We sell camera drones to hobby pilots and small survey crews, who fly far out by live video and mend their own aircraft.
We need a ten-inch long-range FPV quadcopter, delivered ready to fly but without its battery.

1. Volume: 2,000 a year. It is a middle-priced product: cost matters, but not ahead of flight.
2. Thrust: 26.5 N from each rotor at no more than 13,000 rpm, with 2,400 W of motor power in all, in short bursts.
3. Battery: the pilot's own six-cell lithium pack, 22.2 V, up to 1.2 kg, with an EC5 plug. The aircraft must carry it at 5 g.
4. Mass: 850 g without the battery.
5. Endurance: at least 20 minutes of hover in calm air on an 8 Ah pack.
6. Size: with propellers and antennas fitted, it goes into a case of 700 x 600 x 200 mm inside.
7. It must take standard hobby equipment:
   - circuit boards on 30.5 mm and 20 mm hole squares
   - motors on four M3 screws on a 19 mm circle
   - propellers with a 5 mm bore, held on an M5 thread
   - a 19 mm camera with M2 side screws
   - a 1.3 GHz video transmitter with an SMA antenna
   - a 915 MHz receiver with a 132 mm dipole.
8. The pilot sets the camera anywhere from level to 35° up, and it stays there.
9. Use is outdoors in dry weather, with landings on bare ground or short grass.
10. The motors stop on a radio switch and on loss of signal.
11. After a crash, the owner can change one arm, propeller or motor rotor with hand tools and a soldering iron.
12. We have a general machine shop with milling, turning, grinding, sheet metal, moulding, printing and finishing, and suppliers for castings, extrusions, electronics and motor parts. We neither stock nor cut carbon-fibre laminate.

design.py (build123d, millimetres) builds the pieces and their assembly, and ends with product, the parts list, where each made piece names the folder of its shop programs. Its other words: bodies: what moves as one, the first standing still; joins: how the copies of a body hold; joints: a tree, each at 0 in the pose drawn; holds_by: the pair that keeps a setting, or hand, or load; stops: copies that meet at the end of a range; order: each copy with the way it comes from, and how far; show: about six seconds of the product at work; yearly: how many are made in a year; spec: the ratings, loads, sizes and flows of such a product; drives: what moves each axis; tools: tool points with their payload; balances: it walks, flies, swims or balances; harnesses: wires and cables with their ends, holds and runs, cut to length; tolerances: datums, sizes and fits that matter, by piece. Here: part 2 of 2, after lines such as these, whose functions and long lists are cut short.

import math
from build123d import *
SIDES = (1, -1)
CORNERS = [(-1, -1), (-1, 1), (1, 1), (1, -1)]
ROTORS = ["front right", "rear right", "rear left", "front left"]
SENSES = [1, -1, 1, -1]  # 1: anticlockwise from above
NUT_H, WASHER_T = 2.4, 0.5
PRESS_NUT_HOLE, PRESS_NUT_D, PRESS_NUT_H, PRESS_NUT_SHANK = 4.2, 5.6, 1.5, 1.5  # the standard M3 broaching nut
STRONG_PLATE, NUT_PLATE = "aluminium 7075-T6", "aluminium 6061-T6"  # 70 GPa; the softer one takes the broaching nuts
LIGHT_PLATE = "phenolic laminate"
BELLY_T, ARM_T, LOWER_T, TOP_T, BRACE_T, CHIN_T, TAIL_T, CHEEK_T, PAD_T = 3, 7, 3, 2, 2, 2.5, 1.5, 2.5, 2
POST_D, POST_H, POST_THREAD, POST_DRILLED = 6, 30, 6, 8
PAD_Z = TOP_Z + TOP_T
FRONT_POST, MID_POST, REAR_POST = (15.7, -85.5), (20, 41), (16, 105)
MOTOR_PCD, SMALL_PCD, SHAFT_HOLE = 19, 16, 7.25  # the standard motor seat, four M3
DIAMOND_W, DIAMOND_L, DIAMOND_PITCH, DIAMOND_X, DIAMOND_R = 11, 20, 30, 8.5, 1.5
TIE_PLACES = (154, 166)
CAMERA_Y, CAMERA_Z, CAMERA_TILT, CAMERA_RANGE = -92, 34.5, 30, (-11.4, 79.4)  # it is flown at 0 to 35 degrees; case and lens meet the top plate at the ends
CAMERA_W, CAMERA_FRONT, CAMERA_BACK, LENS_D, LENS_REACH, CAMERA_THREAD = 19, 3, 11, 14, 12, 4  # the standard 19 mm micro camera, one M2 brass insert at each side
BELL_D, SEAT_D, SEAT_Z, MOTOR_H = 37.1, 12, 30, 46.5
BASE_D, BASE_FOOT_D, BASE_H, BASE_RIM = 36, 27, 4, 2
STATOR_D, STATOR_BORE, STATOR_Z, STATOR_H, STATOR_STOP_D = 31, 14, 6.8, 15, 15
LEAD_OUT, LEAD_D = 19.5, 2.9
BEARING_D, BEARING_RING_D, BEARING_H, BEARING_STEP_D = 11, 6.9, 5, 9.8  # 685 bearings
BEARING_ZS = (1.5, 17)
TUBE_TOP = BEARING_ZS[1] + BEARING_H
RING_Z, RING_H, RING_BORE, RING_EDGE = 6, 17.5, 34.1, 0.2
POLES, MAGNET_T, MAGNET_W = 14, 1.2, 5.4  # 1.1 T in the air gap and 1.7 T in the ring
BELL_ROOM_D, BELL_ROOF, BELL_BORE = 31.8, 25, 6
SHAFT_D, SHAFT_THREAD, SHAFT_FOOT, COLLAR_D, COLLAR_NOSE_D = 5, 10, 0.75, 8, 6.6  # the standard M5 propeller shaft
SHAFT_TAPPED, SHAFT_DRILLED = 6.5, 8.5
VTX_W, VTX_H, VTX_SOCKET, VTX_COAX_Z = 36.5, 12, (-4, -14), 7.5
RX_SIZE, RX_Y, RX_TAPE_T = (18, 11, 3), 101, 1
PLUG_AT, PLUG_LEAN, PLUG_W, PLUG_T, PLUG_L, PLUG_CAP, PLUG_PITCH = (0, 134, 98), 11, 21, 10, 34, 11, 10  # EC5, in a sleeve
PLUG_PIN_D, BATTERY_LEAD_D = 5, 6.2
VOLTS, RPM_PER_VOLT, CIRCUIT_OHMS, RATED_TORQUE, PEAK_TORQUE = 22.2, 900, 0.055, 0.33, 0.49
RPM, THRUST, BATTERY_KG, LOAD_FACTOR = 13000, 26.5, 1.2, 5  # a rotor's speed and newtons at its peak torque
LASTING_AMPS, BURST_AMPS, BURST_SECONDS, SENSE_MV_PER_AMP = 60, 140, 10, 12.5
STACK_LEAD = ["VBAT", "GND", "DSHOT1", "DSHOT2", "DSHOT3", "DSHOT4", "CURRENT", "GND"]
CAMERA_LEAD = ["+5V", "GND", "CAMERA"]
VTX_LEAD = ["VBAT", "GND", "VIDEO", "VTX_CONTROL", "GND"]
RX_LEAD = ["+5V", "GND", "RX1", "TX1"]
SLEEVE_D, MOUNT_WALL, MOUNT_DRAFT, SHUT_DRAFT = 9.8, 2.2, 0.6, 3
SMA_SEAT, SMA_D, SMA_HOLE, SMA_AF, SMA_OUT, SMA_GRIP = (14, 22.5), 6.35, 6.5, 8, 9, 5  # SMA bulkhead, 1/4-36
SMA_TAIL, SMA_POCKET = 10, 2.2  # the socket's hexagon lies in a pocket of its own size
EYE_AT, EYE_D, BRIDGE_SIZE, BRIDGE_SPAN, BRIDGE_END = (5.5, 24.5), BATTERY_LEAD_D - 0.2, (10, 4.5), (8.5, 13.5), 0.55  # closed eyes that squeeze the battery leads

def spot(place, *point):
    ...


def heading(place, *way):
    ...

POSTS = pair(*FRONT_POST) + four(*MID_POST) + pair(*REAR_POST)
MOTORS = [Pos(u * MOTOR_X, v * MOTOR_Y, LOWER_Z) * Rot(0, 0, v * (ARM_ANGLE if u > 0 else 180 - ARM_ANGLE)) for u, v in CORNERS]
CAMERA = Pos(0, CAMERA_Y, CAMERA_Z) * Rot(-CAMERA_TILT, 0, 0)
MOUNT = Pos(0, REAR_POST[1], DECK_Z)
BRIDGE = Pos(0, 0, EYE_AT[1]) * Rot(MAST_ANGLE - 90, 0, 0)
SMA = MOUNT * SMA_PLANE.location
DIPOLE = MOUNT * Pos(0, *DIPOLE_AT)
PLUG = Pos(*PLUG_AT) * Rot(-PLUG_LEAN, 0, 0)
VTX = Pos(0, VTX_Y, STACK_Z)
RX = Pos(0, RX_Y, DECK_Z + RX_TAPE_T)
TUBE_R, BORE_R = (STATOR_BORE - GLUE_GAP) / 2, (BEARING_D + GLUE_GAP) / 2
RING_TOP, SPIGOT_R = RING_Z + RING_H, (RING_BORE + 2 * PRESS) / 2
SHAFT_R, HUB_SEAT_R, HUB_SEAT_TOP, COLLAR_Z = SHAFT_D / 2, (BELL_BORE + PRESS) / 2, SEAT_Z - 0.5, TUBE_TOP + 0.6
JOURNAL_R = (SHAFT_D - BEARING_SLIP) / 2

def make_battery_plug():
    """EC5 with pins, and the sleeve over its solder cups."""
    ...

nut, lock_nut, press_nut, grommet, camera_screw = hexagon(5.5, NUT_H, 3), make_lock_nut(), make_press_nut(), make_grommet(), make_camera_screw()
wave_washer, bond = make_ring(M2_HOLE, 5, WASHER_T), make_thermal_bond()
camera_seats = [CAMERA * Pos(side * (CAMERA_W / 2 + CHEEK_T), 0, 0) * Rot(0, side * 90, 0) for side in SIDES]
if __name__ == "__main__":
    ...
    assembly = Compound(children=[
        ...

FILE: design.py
        *[seat * wave_washer for seat in camera_seats],  # Wave washer
        *[seat * Pos(0, 0, WASHER_T) * camera_screw for seat in camera_seats],  # Camera screw
        PLUG * make_battery_plug(),  # Battery plug-1
    ])


def copies(name, count, first=1):
    return [f"{name}-{first + k}" for k in range(count)]


def put(names, way=None, travel=40):
    step = {"put": [names] if isinstance(names, str) else names}
    return step if way is None else {**step, "from": way, "travel": travel}


def made(folder, material, finish, **more):
    return {"folder": folder, "material": material, "finish": finish, **more}


def bought(name, material, finish, grams, **more):
    return {"bought": name, "material": material, "finish": finish, "grams": grams, **more}


def thread(male, d, pitch, start, end):
    return {"male": male, "d": d, "pitch": pitch, "from": start, "to": end}


ABOVE, BELOW, MAST = [0, 0, 1], [0, 0, -1], heading(SMA, 0, 0, 1)
NUMBERS = range(1, len(ROTORS) + 1)
PROPELLERS = ["Propeller CCW-1", "Propeller CW-1", "Propeller CCW-2", "Propeller CW-2"]
LAMINATE, ANODISED = (LIGHT_PLATE, "#2e2f31 plastic"), "black anodised"
STATOR = "wound stator for a 3115 brushless outrunner motor, 12 slots, 900 rpm/V, 25.2 V 600 W"
VEE = "1.3 GHz vee dipole antenna with SMA plug"


def magnets(n):
    return copies("Magnet", POLES, (n - 1) * POLES + 1)


def motor_steps(n):
    rotor = [put(f"Motor bell-{n}"), put(f"Motor shaft-{n}", BELOW), put(f"Flux ring-{n}", BELOW), put(magnets(n), BELOW), put(f"Balancing putty-{n}", BELOW)]
    return [{"group": f"bell {n}", "steps": rotor},
            {"group": f"motor {n}", "steps": [
                put(f"Motor base-{n}"),
                put([f"Bearing outer ring-{2 * n - 1}", f"Bearing inner ring-{2 * n - 1}"], BELOW),
                put([f"Bearing outer ring-{2 * n}", f"Bearing inner ring-{2 * n}"], ABOVE),
                put([f"Stator core-{n}", f"Stator winding-{n}"], ABOVE),
                put(f"@bell {n}", ABOVE),
                put(f"Preload O-ring-{n}", BELOW), put(f"Shaft washer-{n}", BELOW), put(f"Shaft screw, thread lock-{n}", BELOW)]},
            put(f"@motor {n}", ABOVE), put(copies("Motor screw, thread lock", 2, 2 * n - 1), BELOW)]


# Supply: the battery, 22.2 V, comes through the EC5 plug and an AWG8 pair to the speed controller (Battery lead), with no fuse, as a blown one would drop the aircraft.
# It gives 12 A in a hover, 36 A at speed, 80 A with all motors at rated torque and 140 A at full thrust. The flight controller reads that current at the shunts,
# and its settings hold the throttle to THROTTLE_LIMIT, and the current to BURST_AMPS for BURST_SECONDS and LASTING_AMPS from then on.
# Speed controller: 10 V 0.1 A for its gate drivers and 3.3 V for its four controllers; bridges 1 to 4 drive motors 1 to 4 (Motor leads), which have no brake or encoder.
# Each bridge takes the DSHOT line that OUTPUTS gives its rotor (Stack lead), as the firmware's stock Quad X mixer expects.
# A winding takes 31 A at rated and 46 A at peak torque, and each lead 21 A rms at the lasting limit. The bridges have 0.7 milliohm switches under a heat sink.
# Flight controller: battery voltage 0.5 A (Stack lead), which goes on to the transmitter (Transmitter lead); 5 V 0.5 A for camera and receiver (their leads); 3.3 V for its chips.
# Stop: through the boards' stock firmware, the radio's arming switch, or loss of its signal, stops all four bridges. Pulling the plug isolates.
AFT, AHEAD = [0, 1, 0], [0, -1, 0]
COLOURS = {"VBAT": "red", "+5V": "red", "GND": "black", "CAMERA": "yellow", "VIDEO": "yellow", "CURRENT": "blue", "TX1": "green"}


def board_end(board, ref, **more):
    return {"board": f"{board}-1", "ref": ref, **more}


def signal_lead(name, ref, nets, far_end, run, after):
    return {"name": name, "after": after, "ends": {"fc": board_end("Flight controller", ref), "unit": far_end}, "runs": [["fc", *run, "unit"]],
            "wires": [[net, f"fc.{pin}", f"unit.{pin}", f"AWG30 silicone {COLOURS.get(net, 'white')}", 0.5 if net in ("VBAT", "+5V", "GND") else 0.02] for pin, net in enumerate(nets, 1)]}


def motor_leads(n):
    motor, (u, v) = MOTORS[n - 1], CORNERS[n - 1]
    inward, across, height = heading(motor, -1, 0, 0), heading(motor, 0, u * v, 0), LEAD_D / 2 + 0.1
    return {"name": f"Motor leads {n}", "after": "@speed controller",
            "ends": {"motor": {"on": f"Stator winding-{n}", "by": "lead", "at": spot(motor, -LEAD_OUT, 0, height), "out": inward, "row": across, "pitch": LEAD_D},
                     "esc": board_end("Speed controller", f"J{n}", out=[u, 0.5 * v, 0.45])},
            "holds": {**{name: {"tie": f"Arm-{n}", "at": spot(motor, -place, 0, height), "along": inward, "row": across} for name, place in zip(("outer", "inner"), TIE_PLACES)},
                      "fan": {"at": [u * 31, v * 22, 22.5], "along": [-0.15 * u, -v, 0.3]}},
            "runs": [{"via": ["motor", TIE_PLACES[0] - LEAD_OUT, "outer", TIE_PLACES[1] - TIE_PLACES[0], "inner"], "cover": "bonded"},  # three loose leads side by side
                     {"via": ["inner", 27, "fan"], "cover": "braid"}, ["fan", 17, "esc"]],
            "wires": [[f"M{n}_{phase}", f"motor.{pin}", f"esc.{pin}", "AWG16 silicone black", 21] for pin, phase in enumerate("ABC", 1)]}


def battery_lead(ref, net, colour, side):
    return {"name": f"Battery lead, {colour}", "after": "Battery plug-1",
            "ends": {"esc": board_end("Speed controller", ref, out=[0.4 * side, 1, 0.7]),
                     "plug": {"on": "Battery plug-1", "by": "solder", "at": spot(PLUG, side * PLUG_PITCH / 2, 0, 0), "out": heading(PLUG, *BELOW)}},
            "holds": {"relief": {"tie": f"Standoff-{POSTS.index((side * MID_POST[0], MID_POST[1])) + 1}", "at": [side * (MID_POST[0] - (POST_D + BATTERY_LEAD_D) / 2 - 0.2), MID_POST[1], 32], "along": [0.25 * side, 1, 0.6]},
                      "tail": {"by": "Tail mount-1", "at": spot(MOUNT * BRIDGE, side * EYE_AT[0], 0, 0), "along": MAST}},
            "runs": [["esc", 16, "relief", 71, [side * 14, 60, 38], [side * 7, 88, 35], "tail", 67, [side * 5.5, 122, 66], "plug"]],
            "wires": [[net, "plug.1", "esc.1", f"AWG8 silicone {colour}", LASTING_AMPS]]}


def coax(name, after, kind, d, start, end, length):
    return {"name": name, "after": after, "ends": {"a": start, "b": end}, "runs": [["a", length, "b"]], "cables": [{"kind": kind, "d": d, "from": "a", "to": "b", "amps": 0.1}]}


HARNESSES = [
    *[motor_leads(n) for n in NUMBERS],
    battery_lead("J5", "BAT+", "red", 1),
    battery_lead("J7", "GND", "black", -1),
    signal_lead("Stack lead", "J1", STACK_LEAD, board_end("Speed controller", "J6"), [20], "@flight controller"),
    signal_lead("Camera lead", "J2", CAMERA_LEAD, {"on": "Camera-1", "by": "PicoBlade 3", "at": spot(CAMERA, 0, CAMERA_BACK, 4), "out": heading(CAMERA, *AFT), "row": [1, 0, 0]}, [78], "@nose"),
    signal_lead("Transmitter lead", "J3", VTX_LEAD, {"on": "Video transmitter-1", "by": "JST SH 5", "at": spot(VTX, *VTX_SOCKET, VTX_H), "out": ABOVE, "row": [1, 0, 0]}, [45], "@flight controller"),
    signal_lead("Receiver lead", "J4", RX_LEAD, {"on": "Receiver-1", "by": "solder", "at": spot(RX, 5.5, -3, RX_SIZE[2]), "out": ABOVE, "row": [1, 0, 0], "pitch": 1.5}, [92], "@flight controller"),
    coax("Video pigtail", "@tail", "RG178 coax", 1.8, {"on": "Antenna socket-1", "by": "lead", "at": spot(SMA, 0, 0, -SMA_TAIL), "out": heading(SMA, *BELOW)},
         {"on": "Video transmitter-1", "by": "lead", "at": spot(VTX, 0, VTX_W / 2, VTX_COAX_Z), "out": AFT}, 23),  # an MMCX plug
    coax("Dipole lead", "@tail", "1.13 mm coax", 1.13, {"on": "Receiver antenna-1", "by": "lead", "at": spot(DIPOLE, 0, -3, 0), "out": AHEAD},
         {"on": "Receiver-1", "by": "U.FL", "at": spot(RX, 0, 3, RX_SIZE[2]), "out": ABOVE, "exit": AFT}, 31),
]

product = {
    "name": "Ten-inch long-range FPV quadcopter",
    "yearly": 2000,
    "pieces": {
        "Lower plate": made("lower_plate", STRONG_PLATE, ANODISED),
        "Belly plate": made("belly_plate", NUT_PLATE, ANODISED),
        "Top plate": made("top_plate", STRONG_PLATE, ANODISED),
        "Chin plate": made("chin_plate", *LAMINATE),
        "Tail plate": made("tail_plate", *LAMINATE),
        "Arm": made("arm", STRONG_PLATE, ANODISED),
        "Side brace": made("side_brace", *LAMINATE),
        "Camera plate": made("camera_plate", *LAMINATE),
        "Battery pad": made("battery_pad", "rubber EPDM", "#3a3a3c rubber"),
        "Standoff": made("standoff", "aluminium 6061-T6", "aluminium"),
        "Wire cover": made("wire_cover", "ASA", "#38393b plastic"),
        "Tail mount": made("tail_mount", "TPU", "black plastic"),
        "Motor base": made("motor_base", "aluminium 7075-T6", ANODISED),
        "Motor bell": made("motor_bell", "aluminium 7075-T6", ANODISED),
        "Flux ring": made("flux_ring", "structural steel S355", "dark grey paint"),
        "Motor shaft": made("motor_shaft", "stainless steel 420", "stainless steel",
                            threads=[thread(True, 5, 0.8, [0, 0, MOTOR_H], [0, 0, MOTOR_H - SHAFT_THREAD]), thread(False, 3, 0.5, [0, 0, SHAFT_FOOT], [0, 0, SHAFT_FOOT + SHAFT_TAPPED])]),
        "Propeller CCW": made("propeller_ccw", "PA6-GF30", "#4a4b4e plastic"),
        "Propeller CW": made("propeller_cw", "PA6-GF30", "#4a4b4e plastic"),
        "Speed controller": made("speed_controller", "FR4", "black plastic"),
        "Flight controller": made("flight_controller", "FR4", "black plastic"),
        "Heat sink": made("heat_sink", "aluminium 6063-T6", ANODISED),
        "Thermal bond": bought("thermally conductive silicone adhesive, 2 W/m K, one bead", "silicone", "dark grey rubber", 0.3),
        "Stator core": bought(STATOR, "electrical steel M270-35A", "#3c5a46 paint", 34),
        "Stator winding": bought(STATOR, "copper", "copper", 18),
        "Magnet": bought("N52H neodymium arc magnet 15 x 5.4 x 1.2", "NdFeB", "nickel", 0.73),
        "Balancing putty": bought("two-part epoxy balancing putty, one dab", "epoxy", "blue plastic", 0.03),
        "Bearing outer ring": {"bought": "BEARING 685"},
        "Bearing inner ring": {"bought": "BEARING 685"},
        "Preload O-ring": {"bought": "ORING 5x1"},
        "Shaft washer": {"bought": "ISO7089 M3"},
        "Propeller nut": bought("DIN 6926 M5 flange lock nut with nylon insert", "steel", "blackened steel", 1.9, threads=[thread(False, 5, 0.8, [0, 0, 0], [0, 0, 7])]),
        # Every screw into a standoff or press nut takes medium thread lock too
        **{name: {"bought": f"ISO7380 M3x{length}", "finish": "blackened steel"} for name, length in (
            ("Top screw", 6), ("Shaft screw, thread lock", 6), ("Tail screw", 8), ("Chin screw", 10), ("Motor screw, thread lock", 10), ("Brace screw, thread lock", 12),
            ("Transmitter screw", 12), ("Arm screw", 16), ("Belly screw", 18), ("Stack screw", 30))},
        "Camera screw": {"bought": "ISO4762 M2x6", "finish": "blackened steel"},
        "Wave washer": {"bought": "DIN137 M2", "finish": "blackened steel"},  # pulled flat, it locks the screw that clamps the tilt
        "Press nut": bought("M3 broaching nut with knurled shank for a 4.2 mm hole", "steel", "zinc steel", 0.3, threads=[thread(False, 3, 0.5, [0, 0, PRESS_NUT_H], [0, 0, -PRESS_NUT_SHANK])]),
        "Stack nut": {"bought": "ISO4032 M3"},
        "Lock nut": {"bought": "ISO10511 M3"},
        "Grommet": bought("M3 silicone damping grommet for a 4 mm hole", "silicone", "black rubber", 0.15),
        "Capacitor": bought("low-ESR electrolytic capacitor 1000 uF 35 V, 12.5 x 20", "aluminium", "black plastic", 4),
        "Capacitor tape": bought("double-sided foam tape pad 8 x 16 x 2", "foam", "black rubber", 0.1),
        "Receiver tape": bought("double-sided foam tape pad 16 x 9 x 1", "foam", "black rubber", 0.1),
        "Video transmitter": bought("analogue video transmitter 1.3 GHz, 7 to 36 V 5 W, 30.5 mm mount", "aluminium", ANODISED, 15),
        "Receiver": bought("radio control receiver 915 MHz, 5 V 0.5 W", "FR4", "black plastic", 1.5),
        "Receiver antenna": bought("915 MHz T dipole antenna with U.FL lead", "TPE", "black plastic", 4),
        "Antenna socket": bought("SMA bulkhead socket with RG178 pigtail", "brass", "gold", 3, threads=[thread(True, SMA_D, 0.706, [0, 0, SMA_OUT], [0, 0, -MOUNT_WALL])]),
        "Antenna nut": bought("SMA bulkhead nut 1/4-36", "brass", "gold", 0.4, threads=[thread(False, SMA_D, 0.706, [0, 0, 0], [0, 0, 2])]),
        "Antenna plug": bought(VEE, "brass", "gold", 4, threads=[thread(False, SMA_D, 0.706, [0, 0, 0], [0, 0, SMA_GRIP])]),
        "Video antenna": bought(VEE, "ABS", "black plastic", 8),
        "Camera": bought("19 mm analogue FPV camera, 5 V 1 W", "ABS", "black plastic", 8,
                         threads=[thread(False, 2, 0.4, [side * CAMERA_W / 2, 0, 0], [side * (CAMERA_W / 2 - CAMERA_THREAD), 0, 0]) for side in SIDES]),
        "Battery plug": bought("EC5 battery plug with 5 mm pins for AWG8, 120 A, 150 A peak", "PA6", "#3a3a3c plastic", 8),  # carried by its two leads alone
    },
    "bodies": {
        "frame": ["Lower plate-1"],
        **{f"{name} rotor": [*(f"{piece}-{n}" for piece in ("Motor bell", "Motor shaft", "Flux ring", "Preload O-ring", "Shaft washer", "Shaft screw, thread lock", "Propeller nut", "Balancing putty")),
                             PROPELLERS[n - 1], *copies("Bearing inner ring", 2, 2 * n - 1), *magnets(n)] for n, name in zip(NUMBERS, ROTORS)},
        "camera": ["Camera-1", *copies("Camera screw", 2), *copies("Wave washer", 2)],
    },
    "joins": [
        *[join for n in NUMBERS for join in (
            [f"Press nut-{n}", "Belly plate-1", "press"], [f"Stator core-{n}", f"Motor base-{n}", "glue"], [f"Motor shaft-{n}", f"Motor bell-{n}", "press"],
            [f"Wire cover-{n}", f"Arm-{n}", "glue"],  # elastic polyurethane; the leads draw out through the cover's open ends
            [f"Flux ring-{n}", f"Motor bell-{n}", "press"],  # pressed, and bonded too with the magnets' epoxy
            *([ring, f"Motor base-{n}", "glue"] for ring in copies("Bearing outer ring", 2, 2 * n - 1)),  # anaerobic retaining compound, good to 175 C
            [f"Balancing putty-{n}", f"Motor bell-{n}", "glue"],
            *([magnet, f"Flux ring-{n}", "glue"] for magnet in magnets(n)))],
        ["Battery pad-1", "Top plate-1", "glue"],
        *[[bond, piece, "glue"] for bond in copies("Thermal bond", 2) for piece in ("Speed controller-1", "Heat sink-1")],
        ["Capacitor tape-1", "Lower plate-1", "glue"], ["Capacitor-1", "Capacitor tape-1", "glue"], ["Capacitor-1", "Speed controller-1", "solder"],
        ["Receiver tape-1", "Lower plate-1", "glue"], ["Receiver-1", "Receiver tape-1", "glue"],
        ["Receiver antenna-1", "Tail mount-1", "snap"],
    ],
    "joints": [
        *[{"name": name, "type": "hinge", "on": "frame", "moves": f"{name} rotor", "at": spot(motor, 0, 0, TUBE_TOP / 2), "axis": ABOVE} for name, motor in zip(ROTORS, MOTORS)],
        {"name": "camera tilt", "type": "hinge", "on": "frame", "moves": "camera", "at": [0, CAMERA_Y, CAMERA_Z], "axis": [-1, 0, 0],
         "range": [end - CAMERA_TILT for end in CAMERA_RANGE], "holds_by": ["Camera-1", "Camera plate-1"]},
    ],
    "stops": [{"joint": "camera tilt", "at": end - CAMERA_TILT, "between": ["Camera-1", "Top plate-1"]} for end in CAMERA_RANGE],
    "drives": [{"joint": name, "by": [f"Stator core-{n}", f"Flux ring-{n}"], "rated": RATED_TORQUE, "peak": PEAK_TORQUE, "speed": RPM * 6} for n, name in zip(NUMBERS, ROTORS)],
    "tools": [{"on": "Battery pad-1", "at": [0, -DIAMOND_L / 2, PAD_Z + PAD_T], "payload_kg": BATTERY_KG}],  # the six-cell battery, which the pilot straps on ahead of the middle to balance the tail
    "balances": True,  # it flies
    "harnesses": HARNESSES,
    "order": [
        put("Lower plate-1"),
        put(copies("Stack screw", 4) + copies("Transmitter screw", 4), BELOW), put(copies("Stack nut", 8), ABOVE),
        *[put(f"Arm-{n}", BELOW) for n in NUMBERS],
        {"group": "belly", "steps": [put("Belly plate-1"), put(copies("Press nut", 4), BELOW)]},
        put("@belly", BELOW), put(copies("Arm screw", 4), ABOVE),
        put(["Chin plate-1", "Tail plate-1"], BELOW),
        put(copies("Standoff", 8), ABOVE), put(copies("Belly screw", 4) + copies("Chin screw", 2) + copies("Tail screw", 2), BELOW),
        *[step for n in NUMBERS for step in motor_steps(n)],
        put(copies("Side brace", 2), BELOW), put(copies("Brace screw, thread lock", 8), BELOW),
        {"group": "speed controller", "steps": [put("Speed controller-1"), put(copies("Thermal bond", 2), ABOVE), put("Heat sink-1", ABOVE), put(copies("Grommet", 4), ABOVE)]},
        put("@speed controller", ABOVE), put(copies("Stack nut", 4, 9), ABOVE), put(["Capacitor tape-1", "Receiver tape-1"], ABOVE), put(["Capacitor-1", "Receiver-1"], ABOVE),
        put(copies("Wire cover", 4), ABOVE),
        put("Video transmitter-1", ABOVE), put(copies("Lock nut", 4, 5), ABOVE),
        {"group": "tail", "steps": [put("Tail mount-1"), put("Antenna socket-1", [-v for v in MAST]), put("Antenna nut-1", MAST), put("Receiver antenna-1", ABOVE, 10)]},
        put("@tail", ABOVE), put("Battery plug-1", ABOVE),
        {"group": "flight controller", "steps": [put("Flight controller-1"), put(copies("Grommet", 4, 5), ABOVE)]},
        put("@flight controller", ABOVE), put(copies("Lock nut", 4), ABOVE),
        {"group": "nose", "steps": [put("Camera-1"), put("Camera plate-1", [1, 0, 0]), put("Wave washer-1", [1, 0, 0]), put("Camera screw-1", [1, 0, 0]),
                                    put("Camera plate-2", [-1, 0, 0]), put("Wave washer-2", [-1, 0, 0]), put("Camera screw-2", [-1, 0, 0])]},
        put("@nose", ABOVE, 45),
        put("Top plate-1", ABOVE, 20), put(copies("Top screw", 8), ABOVE, 20), put("Battery pad-1", ABOVE),
        put(["Antenna plug-1", "Video antenna-1"], MAST),
        put(PROPELLERS, ABOVE), put(copies("Propeller nut", 4), ABOVE),
    ],
    "tolerances": {
        "Motor base": {"general": "ISO 2768-mK", "datums": [[MOTOR_PCD / 2, 0, 0], [BORE_R, 0, BEARING_ZS[1] + 2]],
                       "features": [*[{"at": [BORE_R, 0, z + 2], "size": "H6", "position": 0.02, "ra": 0.8} for z in BEARING_ZS],
                                    {"at": [TUBE_R, 0, STATOR_Z + STATOR_H / 2], "size": "h6", "position": 0.02},
                                    *[{"at": [BORE_R - 0.3, 0, z], "place": 0.02} for z in (BEARING_ZS[0] + BEARING_H, BEARING_ZS[1])]]},
        "Motor shaft": {"general": "ISO 2768-mK", "datums": [[COLLAR_NOSE_D / 2 - 0.3, 0, TUBE_TOP], [JOURNAL_R, 0, BEARING_ZS[1] + 2]],
                        "features": [*[{"at": [r, 0, z + 2], "size": "h5", "ra": 0.4} for r, z in ((JOURNAL_R, BEARING_ZS[1]), (HUB_SEAT_R, BELL_ROOF))],
                                     {"at": [SHAFT_R, 0, SEAT_Z + 2], "size": "h9"}, {"at": [SHAFT_R - 0.6, 0, SHAFT_FOOT], "place": 0.02}]},
        "Motor bell": {"general": "ISO 2768-mK", "datums": [[COLLAR_D / 2, 0, BELL_ROOF], [BELL_BORE / 2, 0, BELL_ROOF + 2]],
                       "features": [{"at": [BELL_BORE / 2, 0, BELL_ROOF + 2], "size": "H6"}, {"at": [SPIGOT_R, 0, RING_TOP - 0.7], "size": "h6", "position": 0.02}]},
        "Flux ring": {"general": "ISO 2768-mK", "features": [{"at": [RING_BORE / 2, 0, RING_H / 2], "size": "H6"}]},
    },
    "show": [
        {"move": {"camera tilt": -10 - CAMERA_TILT}, "seconds": 0.7},
        {"move": {"camera tilt": 35 - CAMERA_TILT}, "seconds": 0.8},
        {"move": {name: 360 * sense for name, sense in zip(ROTORS, SENSES)}, "seconds": 1.5, "steady": True},
        {"move": {name: 2880 * sense for name, sense in zip(ROTORS, SENSES)}, "seconds": 3.5, "steady": True},
    ],
    "spec": {"grams": 850, "volts": 22.2, "watts": 2400, "use": "outdoor", "rpm": RPM,
             "loads": [*[{"on": f"Motor base-{n}", "newtons": THRUST, "way": ABOVE, "at": spot(motor, 0, 0, BASE_H)} for n, motor in zip(NUMBERS, MOTORS)],
                       {"on": "Battery pad-1", "newtons": round(BATTERY_KG * 9.81 * LOAD_FACTOR), "way": BELOW}],
             "mates": [["Lower plate-1", "holes 30.5"], ["Lower plate-1", "holes 20"], ["Motor base-1", "PCD 19"], ["Motor shaft-1", "M5"]]},
}
